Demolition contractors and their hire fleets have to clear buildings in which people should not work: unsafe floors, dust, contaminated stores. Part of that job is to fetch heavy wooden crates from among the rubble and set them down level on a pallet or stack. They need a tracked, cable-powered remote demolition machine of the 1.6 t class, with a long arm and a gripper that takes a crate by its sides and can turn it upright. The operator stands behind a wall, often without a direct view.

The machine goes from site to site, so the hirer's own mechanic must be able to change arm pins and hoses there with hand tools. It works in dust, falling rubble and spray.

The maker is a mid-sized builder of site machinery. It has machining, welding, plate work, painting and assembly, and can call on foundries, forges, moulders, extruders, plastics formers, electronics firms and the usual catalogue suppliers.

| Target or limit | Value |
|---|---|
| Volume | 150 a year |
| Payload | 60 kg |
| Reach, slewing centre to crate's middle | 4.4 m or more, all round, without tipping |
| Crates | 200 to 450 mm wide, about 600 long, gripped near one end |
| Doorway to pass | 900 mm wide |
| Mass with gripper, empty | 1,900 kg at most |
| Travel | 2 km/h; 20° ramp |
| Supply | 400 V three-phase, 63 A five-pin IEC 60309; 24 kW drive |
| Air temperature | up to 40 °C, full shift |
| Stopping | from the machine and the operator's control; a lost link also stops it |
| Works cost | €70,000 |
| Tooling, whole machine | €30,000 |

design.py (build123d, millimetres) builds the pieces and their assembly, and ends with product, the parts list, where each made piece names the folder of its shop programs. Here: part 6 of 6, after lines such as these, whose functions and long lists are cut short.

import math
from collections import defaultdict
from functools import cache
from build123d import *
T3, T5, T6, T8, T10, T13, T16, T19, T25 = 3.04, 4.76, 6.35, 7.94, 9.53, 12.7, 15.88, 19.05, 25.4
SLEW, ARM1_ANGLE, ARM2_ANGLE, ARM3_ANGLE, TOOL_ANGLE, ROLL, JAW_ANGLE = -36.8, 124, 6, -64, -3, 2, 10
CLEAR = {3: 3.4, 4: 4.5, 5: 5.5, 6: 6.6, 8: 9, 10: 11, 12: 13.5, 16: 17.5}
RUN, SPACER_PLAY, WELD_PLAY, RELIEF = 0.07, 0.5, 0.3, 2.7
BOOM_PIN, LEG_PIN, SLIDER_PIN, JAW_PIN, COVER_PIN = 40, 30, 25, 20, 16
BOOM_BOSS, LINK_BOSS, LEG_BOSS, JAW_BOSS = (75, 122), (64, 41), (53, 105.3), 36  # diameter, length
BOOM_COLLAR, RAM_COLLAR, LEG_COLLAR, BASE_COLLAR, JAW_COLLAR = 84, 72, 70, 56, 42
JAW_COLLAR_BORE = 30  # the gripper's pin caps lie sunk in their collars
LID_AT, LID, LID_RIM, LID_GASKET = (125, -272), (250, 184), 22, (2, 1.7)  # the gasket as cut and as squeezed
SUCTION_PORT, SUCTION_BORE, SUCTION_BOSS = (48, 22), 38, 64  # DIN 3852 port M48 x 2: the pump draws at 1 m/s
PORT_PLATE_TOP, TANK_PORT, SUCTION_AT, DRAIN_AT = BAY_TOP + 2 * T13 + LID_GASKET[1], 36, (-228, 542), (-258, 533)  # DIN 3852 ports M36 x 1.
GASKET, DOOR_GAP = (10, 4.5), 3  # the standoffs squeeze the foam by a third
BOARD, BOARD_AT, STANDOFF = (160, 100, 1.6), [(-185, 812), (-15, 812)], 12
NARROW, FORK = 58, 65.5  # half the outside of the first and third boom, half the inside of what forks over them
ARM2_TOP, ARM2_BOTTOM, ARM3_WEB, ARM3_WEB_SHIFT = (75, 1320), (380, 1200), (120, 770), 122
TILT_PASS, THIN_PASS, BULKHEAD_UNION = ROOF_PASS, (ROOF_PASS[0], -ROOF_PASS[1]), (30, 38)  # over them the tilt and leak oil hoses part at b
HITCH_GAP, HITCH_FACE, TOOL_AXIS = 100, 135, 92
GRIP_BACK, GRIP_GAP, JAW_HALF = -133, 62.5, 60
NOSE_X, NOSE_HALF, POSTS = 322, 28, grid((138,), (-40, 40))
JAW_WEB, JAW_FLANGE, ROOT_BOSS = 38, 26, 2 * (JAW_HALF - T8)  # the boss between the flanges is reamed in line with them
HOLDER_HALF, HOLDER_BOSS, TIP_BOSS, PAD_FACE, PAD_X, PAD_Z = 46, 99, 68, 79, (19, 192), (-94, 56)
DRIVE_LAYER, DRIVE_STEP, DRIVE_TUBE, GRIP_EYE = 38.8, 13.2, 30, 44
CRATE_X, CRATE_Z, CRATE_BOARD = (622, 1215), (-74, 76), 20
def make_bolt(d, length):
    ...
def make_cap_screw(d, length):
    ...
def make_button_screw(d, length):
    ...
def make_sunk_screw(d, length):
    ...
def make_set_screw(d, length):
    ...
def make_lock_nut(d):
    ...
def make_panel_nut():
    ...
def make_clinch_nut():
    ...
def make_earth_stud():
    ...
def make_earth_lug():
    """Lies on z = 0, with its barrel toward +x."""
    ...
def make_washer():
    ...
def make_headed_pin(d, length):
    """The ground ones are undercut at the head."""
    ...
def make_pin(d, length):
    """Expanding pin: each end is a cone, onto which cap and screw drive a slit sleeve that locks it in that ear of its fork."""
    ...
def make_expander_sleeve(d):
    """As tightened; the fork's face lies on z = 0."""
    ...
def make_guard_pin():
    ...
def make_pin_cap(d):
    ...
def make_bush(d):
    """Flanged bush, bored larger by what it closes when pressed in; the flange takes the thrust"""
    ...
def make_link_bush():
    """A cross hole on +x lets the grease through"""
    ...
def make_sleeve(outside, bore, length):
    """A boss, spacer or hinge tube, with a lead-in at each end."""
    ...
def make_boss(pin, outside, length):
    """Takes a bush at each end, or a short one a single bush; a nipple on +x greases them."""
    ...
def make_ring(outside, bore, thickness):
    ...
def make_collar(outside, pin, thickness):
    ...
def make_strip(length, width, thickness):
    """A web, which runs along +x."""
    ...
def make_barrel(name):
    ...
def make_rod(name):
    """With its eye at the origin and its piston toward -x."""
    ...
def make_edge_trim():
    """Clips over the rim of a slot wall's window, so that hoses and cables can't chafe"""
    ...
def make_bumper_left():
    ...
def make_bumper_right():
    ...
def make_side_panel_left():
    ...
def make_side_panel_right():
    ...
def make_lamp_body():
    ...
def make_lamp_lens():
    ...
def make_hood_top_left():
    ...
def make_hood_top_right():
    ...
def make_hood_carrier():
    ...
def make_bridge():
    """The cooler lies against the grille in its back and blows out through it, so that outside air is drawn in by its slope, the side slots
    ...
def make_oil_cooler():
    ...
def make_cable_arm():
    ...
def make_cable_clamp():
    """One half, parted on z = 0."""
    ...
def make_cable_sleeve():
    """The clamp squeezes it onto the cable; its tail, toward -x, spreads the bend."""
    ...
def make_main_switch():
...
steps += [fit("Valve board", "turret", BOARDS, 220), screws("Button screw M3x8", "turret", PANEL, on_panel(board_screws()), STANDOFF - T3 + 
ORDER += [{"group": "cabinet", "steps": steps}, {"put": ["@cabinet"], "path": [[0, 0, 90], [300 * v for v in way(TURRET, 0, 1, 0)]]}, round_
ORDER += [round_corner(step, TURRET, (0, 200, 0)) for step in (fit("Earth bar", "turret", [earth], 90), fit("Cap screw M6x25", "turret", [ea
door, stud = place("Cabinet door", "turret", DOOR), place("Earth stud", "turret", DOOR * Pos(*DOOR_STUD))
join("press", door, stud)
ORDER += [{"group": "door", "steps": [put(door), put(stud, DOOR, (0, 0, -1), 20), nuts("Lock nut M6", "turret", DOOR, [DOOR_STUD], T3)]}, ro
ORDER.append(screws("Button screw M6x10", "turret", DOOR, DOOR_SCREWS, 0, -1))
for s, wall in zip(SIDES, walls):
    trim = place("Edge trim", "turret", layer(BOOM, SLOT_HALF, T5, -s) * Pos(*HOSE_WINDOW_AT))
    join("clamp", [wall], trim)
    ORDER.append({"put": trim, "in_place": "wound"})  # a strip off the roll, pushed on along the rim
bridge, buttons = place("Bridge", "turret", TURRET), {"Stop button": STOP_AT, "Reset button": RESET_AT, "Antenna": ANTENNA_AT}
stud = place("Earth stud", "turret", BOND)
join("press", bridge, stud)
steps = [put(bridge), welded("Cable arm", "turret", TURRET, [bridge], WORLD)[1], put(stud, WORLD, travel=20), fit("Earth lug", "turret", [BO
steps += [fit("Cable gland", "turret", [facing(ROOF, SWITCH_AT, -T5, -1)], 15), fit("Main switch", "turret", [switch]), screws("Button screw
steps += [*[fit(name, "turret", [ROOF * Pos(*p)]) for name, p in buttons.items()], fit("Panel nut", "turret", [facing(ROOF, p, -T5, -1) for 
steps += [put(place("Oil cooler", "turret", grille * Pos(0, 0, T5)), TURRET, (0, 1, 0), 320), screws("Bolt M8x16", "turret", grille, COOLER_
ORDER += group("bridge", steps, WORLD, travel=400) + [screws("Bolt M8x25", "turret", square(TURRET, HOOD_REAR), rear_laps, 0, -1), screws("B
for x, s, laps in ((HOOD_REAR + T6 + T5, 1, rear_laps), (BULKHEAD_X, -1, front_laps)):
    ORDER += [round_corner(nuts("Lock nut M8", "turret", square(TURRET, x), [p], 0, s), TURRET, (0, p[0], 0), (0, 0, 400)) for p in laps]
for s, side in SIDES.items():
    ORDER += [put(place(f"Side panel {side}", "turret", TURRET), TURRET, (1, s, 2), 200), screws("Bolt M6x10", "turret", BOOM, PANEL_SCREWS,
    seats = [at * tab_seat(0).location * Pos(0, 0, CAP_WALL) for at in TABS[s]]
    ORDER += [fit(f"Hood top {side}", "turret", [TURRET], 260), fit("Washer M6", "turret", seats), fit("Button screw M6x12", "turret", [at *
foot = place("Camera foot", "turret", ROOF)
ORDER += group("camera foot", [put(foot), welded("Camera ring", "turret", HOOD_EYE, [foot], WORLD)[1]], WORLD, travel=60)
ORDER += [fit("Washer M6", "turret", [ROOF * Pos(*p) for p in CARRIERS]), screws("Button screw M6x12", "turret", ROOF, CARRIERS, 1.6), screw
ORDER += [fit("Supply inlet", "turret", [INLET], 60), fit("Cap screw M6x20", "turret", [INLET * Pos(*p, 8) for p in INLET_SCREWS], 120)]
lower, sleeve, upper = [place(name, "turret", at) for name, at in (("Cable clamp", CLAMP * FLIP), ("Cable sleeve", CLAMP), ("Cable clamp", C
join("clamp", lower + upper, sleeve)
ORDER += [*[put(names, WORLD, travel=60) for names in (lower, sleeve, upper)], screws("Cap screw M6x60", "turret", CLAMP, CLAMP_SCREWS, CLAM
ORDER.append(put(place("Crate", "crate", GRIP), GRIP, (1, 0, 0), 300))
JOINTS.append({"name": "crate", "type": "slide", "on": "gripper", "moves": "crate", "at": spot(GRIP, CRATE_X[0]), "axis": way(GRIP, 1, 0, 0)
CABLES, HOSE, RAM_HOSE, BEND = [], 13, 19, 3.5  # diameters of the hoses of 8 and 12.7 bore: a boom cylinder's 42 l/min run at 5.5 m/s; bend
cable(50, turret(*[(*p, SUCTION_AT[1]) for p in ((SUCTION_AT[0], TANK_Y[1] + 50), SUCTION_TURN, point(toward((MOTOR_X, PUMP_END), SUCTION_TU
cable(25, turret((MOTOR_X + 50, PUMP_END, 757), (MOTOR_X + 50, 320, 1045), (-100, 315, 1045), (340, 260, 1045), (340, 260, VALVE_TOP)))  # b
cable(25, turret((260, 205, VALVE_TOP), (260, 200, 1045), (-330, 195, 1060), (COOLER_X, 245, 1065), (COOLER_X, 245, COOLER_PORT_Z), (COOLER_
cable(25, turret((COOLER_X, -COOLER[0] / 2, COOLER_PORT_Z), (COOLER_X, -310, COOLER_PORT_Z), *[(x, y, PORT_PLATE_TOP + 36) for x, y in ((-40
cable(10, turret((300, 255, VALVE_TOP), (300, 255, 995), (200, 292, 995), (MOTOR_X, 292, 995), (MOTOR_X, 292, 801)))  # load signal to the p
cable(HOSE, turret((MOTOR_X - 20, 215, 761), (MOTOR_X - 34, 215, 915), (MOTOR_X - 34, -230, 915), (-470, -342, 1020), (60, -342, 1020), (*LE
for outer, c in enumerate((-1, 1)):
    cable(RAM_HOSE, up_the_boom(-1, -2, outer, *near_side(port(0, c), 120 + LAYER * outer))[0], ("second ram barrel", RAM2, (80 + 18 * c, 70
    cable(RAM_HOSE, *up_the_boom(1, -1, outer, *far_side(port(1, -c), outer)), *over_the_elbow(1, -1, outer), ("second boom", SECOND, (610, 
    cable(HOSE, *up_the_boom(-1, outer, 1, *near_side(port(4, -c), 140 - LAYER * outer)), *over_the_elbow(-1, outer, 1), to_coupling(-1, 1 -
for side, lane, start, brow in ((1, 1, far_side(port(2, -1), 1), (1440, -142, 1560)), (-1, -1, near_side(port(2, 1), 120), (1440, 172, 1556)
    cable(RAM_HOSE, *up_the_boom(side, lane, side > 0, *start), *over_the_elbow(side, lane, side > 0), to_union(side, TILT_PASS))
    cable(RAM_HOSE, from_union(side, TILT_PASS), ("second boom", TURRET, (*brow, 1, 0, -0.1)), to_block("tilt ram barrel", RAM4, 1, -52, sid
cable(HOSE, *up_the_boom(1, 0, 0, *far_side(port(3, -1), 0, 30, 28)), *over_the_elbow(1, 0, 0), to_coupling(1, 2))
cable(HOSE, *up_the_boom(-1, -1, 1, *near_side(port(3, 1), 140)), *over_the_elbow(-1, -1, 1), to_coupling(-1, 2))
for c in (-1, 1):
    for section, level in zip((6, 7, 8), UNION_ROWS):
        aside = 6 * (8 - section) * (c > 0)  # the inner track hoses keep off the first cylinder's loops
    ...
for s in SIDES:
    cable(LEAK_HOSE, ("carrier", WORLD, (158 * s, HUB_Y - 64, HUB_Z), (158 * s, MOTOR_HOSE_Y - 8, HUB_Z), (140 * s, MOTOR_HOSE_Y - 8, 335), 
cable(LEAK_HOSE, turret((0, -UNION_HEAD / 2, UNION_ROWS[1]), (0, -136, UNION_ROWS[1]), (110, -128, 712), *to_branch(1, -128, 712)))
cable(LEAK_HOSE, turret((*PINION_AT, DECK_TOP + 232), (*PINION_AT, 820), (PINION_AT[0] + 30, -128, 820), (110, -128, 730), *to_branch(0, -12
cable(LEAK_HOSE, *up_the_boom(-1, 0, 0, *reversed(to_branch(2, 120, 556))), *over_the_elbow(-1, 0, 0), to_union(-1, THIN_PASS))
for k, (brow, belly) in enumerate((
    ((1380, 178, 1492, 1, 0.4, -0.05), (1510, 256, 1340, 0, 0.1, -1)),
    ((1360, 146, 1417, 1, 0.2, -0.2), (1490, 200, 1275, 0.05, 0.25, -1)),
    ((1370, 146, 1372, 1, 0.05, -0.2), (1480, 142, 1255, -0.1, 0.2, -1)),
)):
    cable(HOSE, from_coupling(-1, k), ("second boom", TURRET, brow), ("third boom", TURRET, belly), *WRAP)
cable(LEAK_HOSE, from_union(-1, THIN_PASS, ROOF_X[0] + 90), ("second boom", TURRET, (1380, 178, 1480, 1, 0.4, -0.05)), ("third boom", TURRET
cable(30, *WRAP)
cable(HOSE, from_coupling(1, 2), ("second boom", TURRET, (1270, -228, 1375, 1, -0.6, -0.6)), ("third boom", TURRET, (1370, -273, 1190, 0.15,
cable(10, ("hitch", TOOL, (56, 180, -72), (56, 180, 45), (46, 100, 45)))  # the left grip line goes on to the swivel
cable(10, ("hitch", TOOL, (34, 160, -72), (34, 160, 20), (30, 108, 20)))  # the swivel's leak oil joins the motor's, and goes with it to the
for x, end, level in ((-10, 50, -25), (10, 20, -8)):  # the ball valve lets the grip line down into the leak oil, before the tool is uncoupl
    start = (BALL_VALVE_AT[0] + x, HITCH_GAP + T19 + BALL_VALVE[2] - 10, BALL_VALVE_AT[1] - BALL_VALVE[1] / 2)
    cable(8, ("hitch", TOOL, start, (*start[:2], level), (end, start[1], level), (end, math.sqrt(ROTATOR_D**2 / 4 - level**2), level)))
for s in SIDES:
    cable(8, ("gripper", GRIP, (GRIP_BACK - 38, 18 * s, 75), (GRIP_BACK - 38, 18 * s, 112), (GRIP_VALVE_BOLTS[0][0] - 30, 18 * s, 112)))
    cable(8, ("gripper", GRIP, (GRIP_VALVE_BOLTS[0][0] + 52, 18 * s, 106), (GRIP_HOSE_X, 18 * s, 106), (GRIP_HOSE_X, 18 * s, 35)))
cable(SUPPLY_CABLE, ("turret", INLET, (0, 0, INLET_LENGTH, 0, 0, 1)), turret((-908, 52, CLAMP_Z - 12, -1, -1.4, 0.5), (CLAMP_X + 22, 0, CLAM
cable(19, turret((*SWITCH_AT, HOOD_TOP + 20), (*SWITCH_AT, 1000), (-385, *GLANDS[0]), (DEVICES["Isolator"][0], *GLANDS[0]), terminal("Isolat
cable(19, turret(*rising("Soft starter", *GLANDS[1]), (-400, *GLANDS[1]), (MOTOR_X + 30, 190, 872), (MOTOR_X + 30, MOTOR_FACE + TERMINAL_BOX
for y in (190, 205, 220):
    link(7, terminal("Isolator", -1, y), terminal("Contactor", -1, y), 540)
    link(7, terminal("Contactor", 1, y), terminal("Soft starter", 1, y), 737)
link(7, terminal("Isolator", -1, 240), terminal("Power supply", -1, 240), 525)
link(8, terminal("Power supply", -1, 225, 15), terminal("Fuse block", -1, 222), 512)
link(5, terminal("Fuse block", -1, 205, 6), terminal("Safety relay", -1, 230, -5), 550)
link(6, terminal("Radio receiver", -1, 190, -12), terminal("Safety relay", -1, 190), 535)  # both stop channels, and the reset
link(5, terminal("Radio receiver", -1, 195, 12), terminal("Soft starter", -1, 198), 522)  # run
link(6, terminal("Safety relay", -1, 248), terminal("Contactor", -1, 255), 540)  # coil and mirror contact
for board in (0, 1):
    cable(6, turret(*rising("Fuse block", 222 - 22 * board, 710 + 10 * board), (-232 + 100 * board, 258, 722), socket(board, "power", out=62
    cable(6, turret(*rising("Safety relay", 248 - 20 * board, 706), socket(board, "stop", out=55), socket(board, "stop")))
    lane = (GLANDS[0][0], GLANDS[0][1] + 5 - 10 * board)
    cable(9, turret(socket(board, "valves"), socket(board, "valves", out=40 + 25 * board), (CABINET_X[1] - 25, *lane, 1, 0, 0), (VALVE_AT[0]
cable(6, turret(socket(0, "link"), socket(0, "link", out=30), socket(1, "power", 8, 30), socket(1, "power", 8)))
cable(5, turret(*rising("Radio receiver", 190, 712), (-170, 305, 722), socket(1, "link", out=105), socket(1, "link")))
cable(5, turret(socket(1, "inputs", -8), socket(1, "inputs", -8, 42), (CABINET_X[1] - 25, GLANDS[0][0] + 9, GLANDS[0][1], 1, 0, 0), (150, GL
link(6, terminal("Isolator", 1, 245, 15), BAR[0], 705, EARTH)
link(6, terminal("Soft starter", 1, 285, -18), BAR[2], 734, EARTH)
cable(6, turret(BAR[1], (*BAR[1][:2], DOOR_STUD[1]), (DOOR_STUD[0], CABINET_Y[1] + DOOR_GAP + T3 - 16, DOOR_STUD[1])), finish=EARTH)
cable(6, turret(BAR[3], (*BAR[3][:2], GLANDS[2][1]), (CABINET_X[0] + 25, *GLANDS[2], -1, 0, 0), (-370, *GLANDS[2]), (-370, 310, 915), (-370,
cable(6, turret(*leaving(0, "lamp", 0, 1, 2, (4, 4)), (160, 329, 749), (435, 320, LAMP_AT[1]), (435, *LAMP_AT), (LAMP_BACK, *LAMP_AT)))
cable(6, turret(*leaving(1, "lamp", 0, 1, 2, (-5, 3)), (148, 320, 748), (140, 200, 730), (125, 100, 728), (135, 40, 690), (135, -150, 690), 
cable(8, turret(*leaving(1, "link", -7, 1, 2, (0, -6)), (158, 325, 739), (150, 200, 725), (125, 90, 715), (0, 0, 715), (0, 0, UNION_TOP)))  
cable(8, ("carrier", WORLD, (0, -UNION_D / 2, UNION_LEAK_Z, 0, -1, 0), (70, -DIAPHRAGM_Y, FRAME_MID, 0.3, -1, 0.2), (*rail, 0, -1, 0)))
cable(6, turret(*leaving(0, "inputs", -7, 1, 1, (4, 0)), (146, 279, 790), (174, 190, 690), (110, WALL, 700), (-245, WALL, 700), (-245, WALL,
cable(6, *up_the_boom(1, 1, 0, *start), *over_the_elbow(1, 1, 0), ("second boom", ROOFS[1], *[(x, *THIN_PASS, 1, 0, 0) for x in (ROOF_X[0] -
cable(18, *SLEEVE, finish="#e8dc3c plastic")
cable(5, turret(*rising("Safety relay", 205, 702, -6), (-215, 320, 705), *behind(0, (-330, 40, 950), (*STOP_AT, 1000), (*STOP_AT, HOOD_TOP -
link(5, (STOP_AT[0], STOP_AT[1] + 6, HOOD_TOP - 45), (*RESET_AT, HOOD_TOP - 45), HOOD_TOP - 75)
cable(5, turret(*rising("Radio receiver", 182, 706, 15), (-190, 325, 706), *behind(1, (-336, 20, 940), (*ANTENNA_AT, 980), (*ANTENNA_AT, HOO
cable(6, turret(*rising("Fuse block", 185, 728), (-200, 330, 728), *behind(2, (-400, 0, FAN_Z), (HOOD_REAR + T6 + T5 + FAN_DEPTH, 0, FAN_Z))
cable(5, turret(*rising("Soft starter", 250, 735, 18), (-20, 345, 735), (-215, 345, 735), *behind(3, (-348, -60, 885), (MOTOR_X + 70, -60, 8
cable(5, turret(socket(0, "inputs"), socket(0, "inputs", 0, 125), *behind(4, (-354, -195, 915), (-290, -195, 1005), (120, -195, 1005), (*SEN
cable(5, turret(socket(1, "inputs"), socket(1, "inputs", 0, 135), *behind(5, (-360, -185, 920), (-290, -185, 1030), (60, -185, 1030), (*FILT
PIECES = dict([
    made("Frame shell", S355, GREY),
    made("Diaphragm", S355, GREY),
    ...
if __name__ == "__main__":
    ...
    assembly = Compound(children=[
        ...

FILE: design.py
        *[at * make_pin(*PINS["Narrow pin"]) for at in PLACES["Narrow pin"]],  # Narrow pin
        *[at * make_barrel("Second") for at in PLACES["Second barrel"]],  # Second barrel
        *[at * make_rod("Second") for at in PLACES["Second rod"]],  # Second rod
        *[at * make_second_boom_plate() for at in PLACES["Second boom plate"]],  # Second boom plate
        *[at * make_second_boom_top() for at in PLACES["Second boom top"]],  # Second boom top
        *[at * make_second_boom_bottom() for at in PLACES["Second boom bottom"]],  # Second boom bottom
        *[at * make_collar(BOOM_COLLAR, BOOM_PIN, T13) for at in PLACES["Boom collar"]],  # Boom collar
        *[at * make_pin(*PINS["Link pin"]) for at in PLACES["Link pin"]],  # Link pin
        *[at * make_barrel("Third") for at in PLACES["Third barrel"]],  # Third barrel
        *[at * make_rod("Third") for at in PLACES["Third rod"]],  # Third rod
        *[at * make_third_boom_plate() for at in PLACES["Third boom plate"]],  # Third boom plate
        *[at * make_strip(ARM3_WEB[1] - ARM3_WEB[0], 2 * (NARROW - T10), T8) for at in PLACES["Third boom web"]],  # Third boom web
        *[at * make_collar(66, BOOM_PIN, T16) for at in PLACES["Guard collar"]],  # Guard collar
        *[at * make_barrel("Tilt") for at in PLACES["Tilt barrel"]],  # Tilt barrel
        *[at * make_rod("Tilt") for at in PLACES["Tilt rod"]],  # Tilt rod
        *[at * make_top_guard() for at in PLACES["Top guard"]],  # Top guard
        *[at * make_side_link() for at in PLACES["Side link"]],  # Side link
        *[at * make_boss(BOOM_PIN, *LINK_BOSS) for at in PLACES["Link boss"]],  # Link boss
        *[at * make_link_bush() for at in PLACES["Link bush"]],  # Link bush
        *[at * make_guard_pin() for at in PLACES["Guard pin"]],  # Guard pin
        *[at * make_rod_guard() for at in PLACES["Rod guard"]],  # Rod guard
        *[at * make_push_channel() for at in PLACES["Push channel"]],  # Push channel
        *[at * make_hitch_face() for at in PLACES["Hitch face"]],  # Hitch face
        *[at * make_hitch_plate() for at in PLACES["Hitch plate"]],  # Hitch plate

        *[at * make_rotator_case() for at in PLACES["Rotator case"]],  # Rotator case
        *[at * make_rotator_output() for at in PLACES["Rotator output"]],  # Rotator output
        *[at * make_sleeve(56, BOOM_PIN + SPACER_PLAY, HITCH_GAP - FORK - 0.4) for at in PLACES["Hitch spacer"]],  # Hitch spacer
        *[at * make_pin(*PINS["Hitch pin"]) for at in PLACES["Hitch pin"]],  # Hitch pin
        *[at * make_ball_valve() for at in PLACES["Ball valve"]],  # Ball valve
        *[at * make_housing_back() for at in PLACES["Housing back"]],  # Housing back
        *[at * make_housing_plate() for at in PLACES["Housing plate"]],  # Housing plate
        *[at * make_ring(JAW_COLLAR, JAW_COLLAR_BORE, T8) for at in PLACES["Jaw collar"]],  # Jaw collar
        *[at * make_strip(2 * (GRIP_GAP + T10), 2 * NOSE_HALF, T8) for at in PLACES["Housing nose"]],  # Housing nose
        *[at * make_grip_barrel() for at in PLACES["Grip barrel"]],  # Grip barrel
        *[at * make_grip_rod() for at in PLACES["Grip rod"]],  # Grip rod
        *[at * make_housing_post() for at in PLACES["Housing post"]],  # Housing post
        *[at * make_inner_bar() for at in PLACES["Inner bar"]],  # Inner bar
        *[at * make_boss(JAW_PIN, JAW_BOSS, 2 * JAW_HALF) for at in PLACES["Inner root boss"]],  # Inner root boss
        *[at * make_boss(JAW_PIN, JAW_BOSS, TIP_BOSS) for at in PLACES["Inner tip boss"]],  # Inner tip boss
        *[at * make_bush(JAW_PIN) for at in PLACES["Bush 20"]],  # Bush 20
        *[at * make_pin(*PINS["Housing pin"]) for at in PLACES["Housing pin"]],  # Housing pin
        *[at * make_expander_sleeve(JAW_PIN) for at in PLACES["Expander sleeve 20"]],  # Expander sleeve 20
        *[at * make_drive_tube() for at in PLACES["Drive tube"]],  # Drive tube
        *[at * make_drive_link() for at in PLACES["Drive link"]],  # Drive link
        *[at * make_sleeve(DRIVE_TUBE, JAW_PIN + SPACER_PLAY, DRIVE_STEP) for at in PLACES["Drive spacer"]],  # Drive spacer
        *[at * make_outer_link() for at in PLACES["Outer link"]],  # Outer link
        *[at * make_boss(JAW_PIN, JAW_BOSS, ROOT_BOSS) for at in PLACES["Outer root boss"]],  # Outer root boss
        *[at * make_pin(*PINS["Jaw pin"]) for at in PLACES["Jaw pin"]],  # Jaw pin
        *[at * make_boss(JAW_PIN, JAW_BOSS, HOLDER_BOSS) for at in PLACES["Holder boss"]],  # Holder boss
        *[at * make_pad_back() for at in PLACES["Pad back"]],  # Pad back
        *[at * make_holder_plate() for at in PLACES["Holder plate"]],  # Holder plate
        *[at * make_grip_pad(1) for at in PLACES["Grip pad left"]],  # Grip pad left
        *[at * make_pin(*PINS["Holder pin"]) for at in PLACES["Holder pin"]],  # Holder pin
        *[at * make_grip_pad(-1) for at in PLACES["Grip pad right"]],  # Grip pad right
        *[at * make_headed_pin(*PINS["Slider pin"]) for at in PLACES["Slider pin"]],  # Slider pin
        *[at * make_pin_cap(SLIDER_PIN) for at in PLACES["Pin cap 25"]],  # Pin cap 25
        *[at * make_grip_valve() for at in PLACES["Grip valve"]],  # Grip valve
        *[at * make_grip_cover_roof() for at in PLACES["Grip cover roof"]],  # Grip cover roof
        *[at * make_grip_cover_side_left() for at in PLACES["Grip cover side left"]],  # Grip cover side left
        *[at * make_cover_foot() for at in PLACES["Cover foot"]],  # Cover foot
        *[at * make_grip_cover_side_right() for at in PLACES["Grip cover side right"]],  # Grip cover side right
        *[at * make_front_guard() for at in PLACES["Front guard"]],  # Front guard
        *[at * make_belly_guard() for at in PLACES["Belly guard"]],  # Belly guard
        *[at * make_shield() for at in PLACES["Shield"]],  # Shield
        *[at * make_roof_foot() for at in PLACES["Roof foot"]],  # Roof foot
        *[at * make_coupling_roof() for at in PLACES["Coupling roof"]],  # Coupling roof
        *[at * make_quick_coupling() for at in PLACES["Quick coupling"]],  # Quick coupling
        *[at * make_port_fitting(22, BULKHEAD_UNION[0], 27, 12, BULKHEAD_UNION[1]) for at in PLACES["Bulkhead union"]],  # Bulkhead union
        *[at * make_grommet() for at in PLACES["Grommet"]],  # Grommet
        *[at * make_panel_nut() for at in PLACES["Panel nut"]],  # Panel nut
        *[at * make_camera_arm() for at in PLACES["Camera arm"]],  # Camera arm
        *[at * make_camera_ring() for at in PLACES["Camera ring"]],  # Camera ring
        *[at * make_camera() for at in PLACES["Camera"]],  # Camera
        *[at * make_camera_window() for at in PLACES["Camera window"]],  # Camera window
        *[at * make_lamp_body() for at in PLACES["Lamp"]],  # Lamp
        *[at * make_lamp_lens() for at in PLACES["Lamp lens"]],  # Lamp lens
        *[at * make_bumper_left() for at in PLACES["Bumper left"]],  # Bumper left
        *[at * make_bumper_right() for at in PLACES["Bumper right"]],  # Bumper right
        *[at * make_motor_shaft() for at in PLACES["Motor shaft"]],  # Motor shaft
        *[at * make_electric_motor() for at in PLACES["Electric motor"]],  # Electric motor
        *[at * make_pump() for at in PLACES["Pump"]],  # Pump
        *[at * make_pump_shaft() for at in PLACES["Pump shaft"]],  # Pump shaft
        *[at * make_motor_mount() for at in PLACES["Motor mount"]],  # Motor mount
        *[at * make_tank_shell() for at in PLACES["Tank shell"]],  # Tank shell
        *[at * make_tank_side(True) for at in PLACES["Tank inner side"]],  # Tank inner side
        *[at * make_tank_boss() for at in PLACES["Tank boss"]],  # Tank boss
        *[at * make_ring(SUCTION_BOSS, *SUCTION_PORT) for at in PLACES["Suction boss"]],  # Suction boss
        *[at * make_baffle() for at in PLACES["Baffle"]],  # Baffle
        *[at * make_tank_side(False) for at in PLACES["Tank outer side"]],  # Tank outer side
        *[at * make_tank_floor() for at in PLACES["Tank floor"]],  # Tank floor
        *[at * make_lid_rim(6, T13) for at in PLACES["Lid frame"]],  # Lid frame
        *[at * make_lid_rim(CLEAR[6], LID_GASKET[0]) for at in PLACES["Lid gasket"]],  # Lid gasket
        *[at * make_port_plate() for at in PLACES["Port plate"]],  # Port plate
        *[at * make_hood_carrier() for at in PLACES["Hood carrier"]],  # Hood carrier
        *[at * make_return_filter() for at in PLACES["Return filter"]],  # Return filter
        *[at * make_filler_cap() for at in PLACES["Filler cap"]],  # Filler cap
        *[at * make_oil_sensor() for at in PLACES["Oil sensor"]],  # Oil sensor
        *[at * make_port_fitting(22, 12, 27, 8, 35) for at in PLACES["Leak oil nipple"]],  # Leak oil nipple
        *[at * make_port_fitting(TANK_PORT, 18, 41, 0, 16) for at in PLACES["Drain plug"]],  # Drain plug
        *[at * make_leak_branch() for at in PLACES["Leak oil branch"]],  # Leak oil branch
        *[at * make_suction_nipple() for at in PLACES["Suction nipple"]],  # Suction nipple
        *[at * make_valve_bank() for at in PLACES["Valve bank"]],  # Valve bank
        *[at * make_cabinet_shell() for at in PLACES["Cabinet shell"]],  # Cabinet shell
        *[at * make_cabinet_end() for at in PLACES["Cabinet end"]],  # Cabinet end
        *[at * make_cabinet_front() for at in PLACES["Cabinet front"]],  # Cabinet front
        *[at * make_standoff(3, 4.2, STANDOFF) for at in PLACES["Standoff"]],  # Standoff
        *[at * make_clinch_nut() for at in PLACES["Clinch nut"]],  # Clinch nut
        *[at * make_standoff(6, 8.7, T3 + DOOR_GAP) for at in PLACES["Door standoff"]],  # Door standoff
        *[at * make_door_gasket() for at in PLACES["Door gasket"]],  # Door gasket
        *[at * make_gland() for at in PLACES["Cable gland"]],  # Cable gland
        *[at * make_device("Safety relay") for at in PLACES["Safety relay"]],  # Safety relay
        *[at * make_device("Fuse block") for at in PLACES["Fuse block"]],  # Fuse block
        *[at * make_device("Radio receiver") for at in PLACES["Radio receiver"]],  # Radio receiver
        *[at * make_device("Isolator") for at in PLACES["Isolator"]],  # Isolator
        *[at * make_device("Contactor") for at in PLACES["Contactor"]],  # Contactor
        *[at * make_device("Soft starter") for at in PLACES["Soft starter"]],  # Soft starter
        *[at * make_device("Power supply") for at in PLACES["Power supply"]],  # Power supply
        *[at * make_valve_board() for at in PLACES["Valve board"]],  # Valve board
        *[at * make_earth_bar() for at in PLACES["Earth bar"]],  # Earth bar
        *[at * make_cabinet_door() for at in PLACES["Cabinet door"]],  # Cabinet door
        *[at * make_earth_stud() for at in PLACES["Earth stud"]],  # Earth stud
        *[at * make_earth_lug() for at in PLACES["Earth lug"]],  # Earth lug
        *[at * make_lock_nut(6) for at in PLACES["Lock nut M6"]],  # Lock nut M6
        *[at * make_edge_trim() for at in PLACES["Edge trim"]],  # Edge trim
        *[at * make_bridge() for at in PLACES["Bridge"]],  # Bridge
        *[at * make_cable_arm() for at in PLACES["Cable arm"]],  # Cable arm
        *[at * make_main_switch() for at in PLACES["Main switch"]],  # Main switch
        *[at * make_lock_nut(8) for at in PLACES["Lock nut M8"]],  # Lock nut M8
        *[at * make_stop_button() for at in PLACES["Stop button"]],  # Stop button
        *[at * make_reset_button() for at in PLACES["Reset button"]],  # Reset button
        *[at * make_antenna() for at in PLACES["Antenna"]],  # Antenna
        *[at * make_oil_cooler() for at in PLACES["Oil cooler"]],  # Oil cooler
        *[at * make_side_panel_left() for at in PLACES["Side panel left"]],  # Side panel left
        *[at * make_hood_top_left() for at in PLACES["Hood top left"]],  # Hood top left
        *[at * make_side_panel_right() for at in PLACES["Side panel right"]],  # Side panel right
        *[at * make_hood_top_right() for at in PLACES["Hood top right"]],  # Hood top right
        *[at * make_camera_foot() for at in PLACES["Camera foot"]],  # Camera foot
        *[at * make_washer() for at in PLACES["Washer M6"]],  # Washer M6
        *[at * make_supply_inlet() for at in PLACES["Supply inlet"]],  # Supply inlet
        *[at * make_cable_clamp() for at in PLACES["Cable clamp"]],  # Cable clamp
        *[at * make_cable_sleeve() for at in PLACES["Cable sleeve"]],  # Cable sleeve
        *[at * make_crate() for at in PLACES["Crate"]],  # Crate
        *[at * make_bolt(6, 10) for at in PLACES["Bolt M6x10"]],  # Bolt M6x10
        *[at * make_bolt(8, 12) for at in PLACES["Bolt M8x12"]],  # Bolt M8x12
        *[at * make_bolt(8, 16) for at in PLACES["Bolt M8x16"]],  # Bolt M8x16
        *[at * make_bolt(8, 20) for at in PLACES["Bolt M8x20"]],  # Bolt M8x20
        *[at * make_bolt(8, 25) for at in PLACES["Bolt M8x25"]],  # Bolt M8x25
        *[at * make_bolt(10, 16) for at in PLACES["Bolt M10x16"]],  # Bolt M10x16
        *[at * make_bolt(10, 20) for at in PLACES["Bolt M10x20"]],  # Bolt M10x20
        *[at * make_bolt(10, 25) for at in PLACES["Bolt M10x25"]],  # Bolt M10x25
        *[at * make_bolt(10, 30) for at in PLACES["Bolt M10x30"]],  # Bolt M10x30
        *[at * make_bolt(10, 40) for at in PLACES["Bolt M10x40"]],  # Bolt M10x40
        *[at * make_bolt(12, 30) for at in PLACES["Bolt M12x30"]],  # Bolt M12x30
        *[at * make_bolt(12, 35) for at in PLACES["Bolt M12x35"]],  # Bolt M12x35
        *[at * make_bolt(12, 40) for at in PLACES["Bolt M12x40"]],  # Bolt M12x40
        *[at * make_bolt(16, 35) for at in PLACES["Bolt M16x35"]],  # Bolt M16x35
        *[at * make_button_screw(3, 8) for at in PLACES["Button screw M3x8"]],  # Button screw M3x8
        *[at * make_button_screw(6, 10) for at in PLACES["Button screw M6x10"]],  # Button screw M6x10
        *[at * make_button_screw(6, 12) for at in PLACES["Button screw M6x12"]],  # Button screw M6x12
        *[at * make_button_screw(6, 16) for at in PLACES["Button screw M6x16"]],  # Button screw M6x16
        *[at * make_button_screw(8, 16) for at in PLACES["Button screw M8x16"]],  # Button screw M8x16
        *[at * make_button_screw(10, 30) for at in PLACES["Button screw M10x30"]],  # Button screw M10x30
        *[at * make_button_screw(10, 40) for at in PLACES["Button screw M10x40"]],  # Button screw M10x40
        *[at * make_cap_screw(4, 10) for at in PLACES["Cap screw M4x10"]],  # Cap screw M4x10
        *[at * make_cap_screw(6, 20) for at in PLACES["Cap screw M6x20"]],  # Cap screw M6x20

        *[at * make_cap_screw(6, 25) for at in PLACES["Cap screw M6x25"]],  # Cap screw M6x25
        *[at * make_cap_screw(6, 60) for at in PLACES["Cap screw M6x60"]],  # Cap screw M6x60
        *[at * make_cap_screw(8, 20) for at in PLACES["Cap screw M8x20"]],  # Cap screw M8x20
        *[at * make_cap_screw(8, 30) for at in PLACES["Cap screw M8x30"]],  # Cap screw M8x30
        *[at * make_cap_screw(8, 45) for at in PLACES["Cap screw M8x45"]],  # Cap screw M8x45
        *[at * make_cap_screw(10, 30) for at in PLACES["Cap screw M10x30"]],  # Cap screw M10x30
        *[at * make_cap_screw(10, 45) for at in PLACES["Cap screw M10x45"]],  # Cap screw M10x45
        *[at * make_cap_screw(12, 35) for at in PLACES["Cap screw M12x35"]],  # Cap screw M12x35
        *[at * make_cap_screw(12, 40) for at in PLACES["Cap screw M12x40"]],  # Cap screw M12x40
        *[at * make_cap_screw(12, 55) for at in PLACES["Cap screw M12x55"]],  # Cap screw M12x55
        *[at * make_set_screw(6, 8) for at in PLACES["Set screw M6x8"]],  # Set screw M6x8
        *[at * make_set_screw(10, 16) for at in PLACES["Set screw M10x16"]],  # Set screw M10x16
        *[at * make_sunk_screw(6, 14) for at in PLACES["Sunk screw M6x14"]],  # Sunk screw M6x14
        *[at * make_sunk_screw(10, 25) for at in PLACES["Sunk screw M10x25"]],  # Sunk screw M10x25
    ])

    product = {
        "name": "Tracked demolition robot with crate gripper",
        "yearly": 150,
        "pieces": PIECES,
        "bodies": dict(BODIES),
        "joins": JOINS,
        "joints": JOINTS,
        "loops": LOOPS,
        "couples": COUPLES,
        "followers": FOLLOWERS,
        "drives": DRIVES,
        "tools": [{"on": "Grip pad left-1", "at": spot(GRIP, sum(CRATE_X) / 2), "payload_kg": 60}],  # the pads carry the load, whose middle lies on the rotator's axis just ahead of them
        # 400 V, 45 A: trailing cable, inlet, lockable main switch, isolator with 50 A fuses, contactor, soft starter, 24 kW motor, all in 10 mm2 with an earth core; the soft starter reads the motor's thermistors.
        # 24 V, 20 A: power supply, fuse block, and from it the safety relay (2 A), the fan (10 A) and each valve board (15 A). The radio hangs on board 2, and talks to both by CAN.
        # Stop: the roof button and the radio's two stop contacts, which a lost link opens too, lie in both channels of the safety relay. Its three contacts drop the contactor and each board's coil rail (4.8 A at most, fused 7.5 A); radio, controllers, lamps and cameras stay on.
        # Start: the relay closes only on a reset, from the roof or the radio, with the contactor's mirror contact made; the radio's run contact then starts and stops the soft starter.
        # Board 1 drives valve sections 1 to 5, the dump valve and the left lamp, feeds the hood camera, and reads oil level and temperature.
        # Board 2 drives sections 6 to 10 and the right lamp, feeds the boom camera, reads pressure sensor and filter switch, and passes 24 V and CAN through the slip ring to the outrigger valves' own driver.
        # A coil takes 0.8 A, a lamp 1.1 A, the fan 5.4 A. The motors' brakes are springs, which the oil releases; the operator closes the loop, so there are no encoders.
        # Oil, 66 l/min at 18 MPa: tank, strainer, pump, valve bank, a pair of hoses to each actuator, cooler (7 kW at 40 K), filter, tank. Section 9 feeds the outrigger valves, and so gives the pump their load signal.
        # Leak oil goes straight to the tank: the pump's by a port of its own; that of track motors, slew motor, rotator and swivel by the branch.
        "cables": CABLES,
        "order": ORDER,
        "show": [
            {"light": True, "seconds": 0.3},
            {"move": {"first boom": -20, "second boom": 40, "third boom": 25, "tilt": -45}, "seconds": 1.2},
            {"move": {"slew": 70, "rotator": -25}, "seconds": 1.2},
            {"move": {"first boom": -54, "second boom": 29.2, "third boom": 23, "tilt": -1, "rotator": -ROLL}, "seconds": 1.2},
            {"move": {"grip": -22}, "seconds": 0.5},
            {"move": {"grip": 0}, "seconds": 0.4},
            {"move": {"first boom": 0, "second boom": 0, "third boom": 0, "tilt": 0, "rotator": 0, "slew": -SLEW}, "seconds": 1.2},
            {"move": {**dict.fromkeys(LEGS, 60), "left track": 360, "right track": 360}, "seconds": 1},
            {"move": {**dict.fromkeys(LEGS, 0), "slew": 0}, "seconds": 1},
        ],
        "carries": [{"on": ["Grip pad left-1", "Grip pad right-1"], "newtons": 590}],
        # 1,600 kg for the carrier, and an estimated 110 kg for rotator and gripper; the crate is not counted
        "spec": {"grams": 1710000, "volts": 400, "watts": 24000},
    }
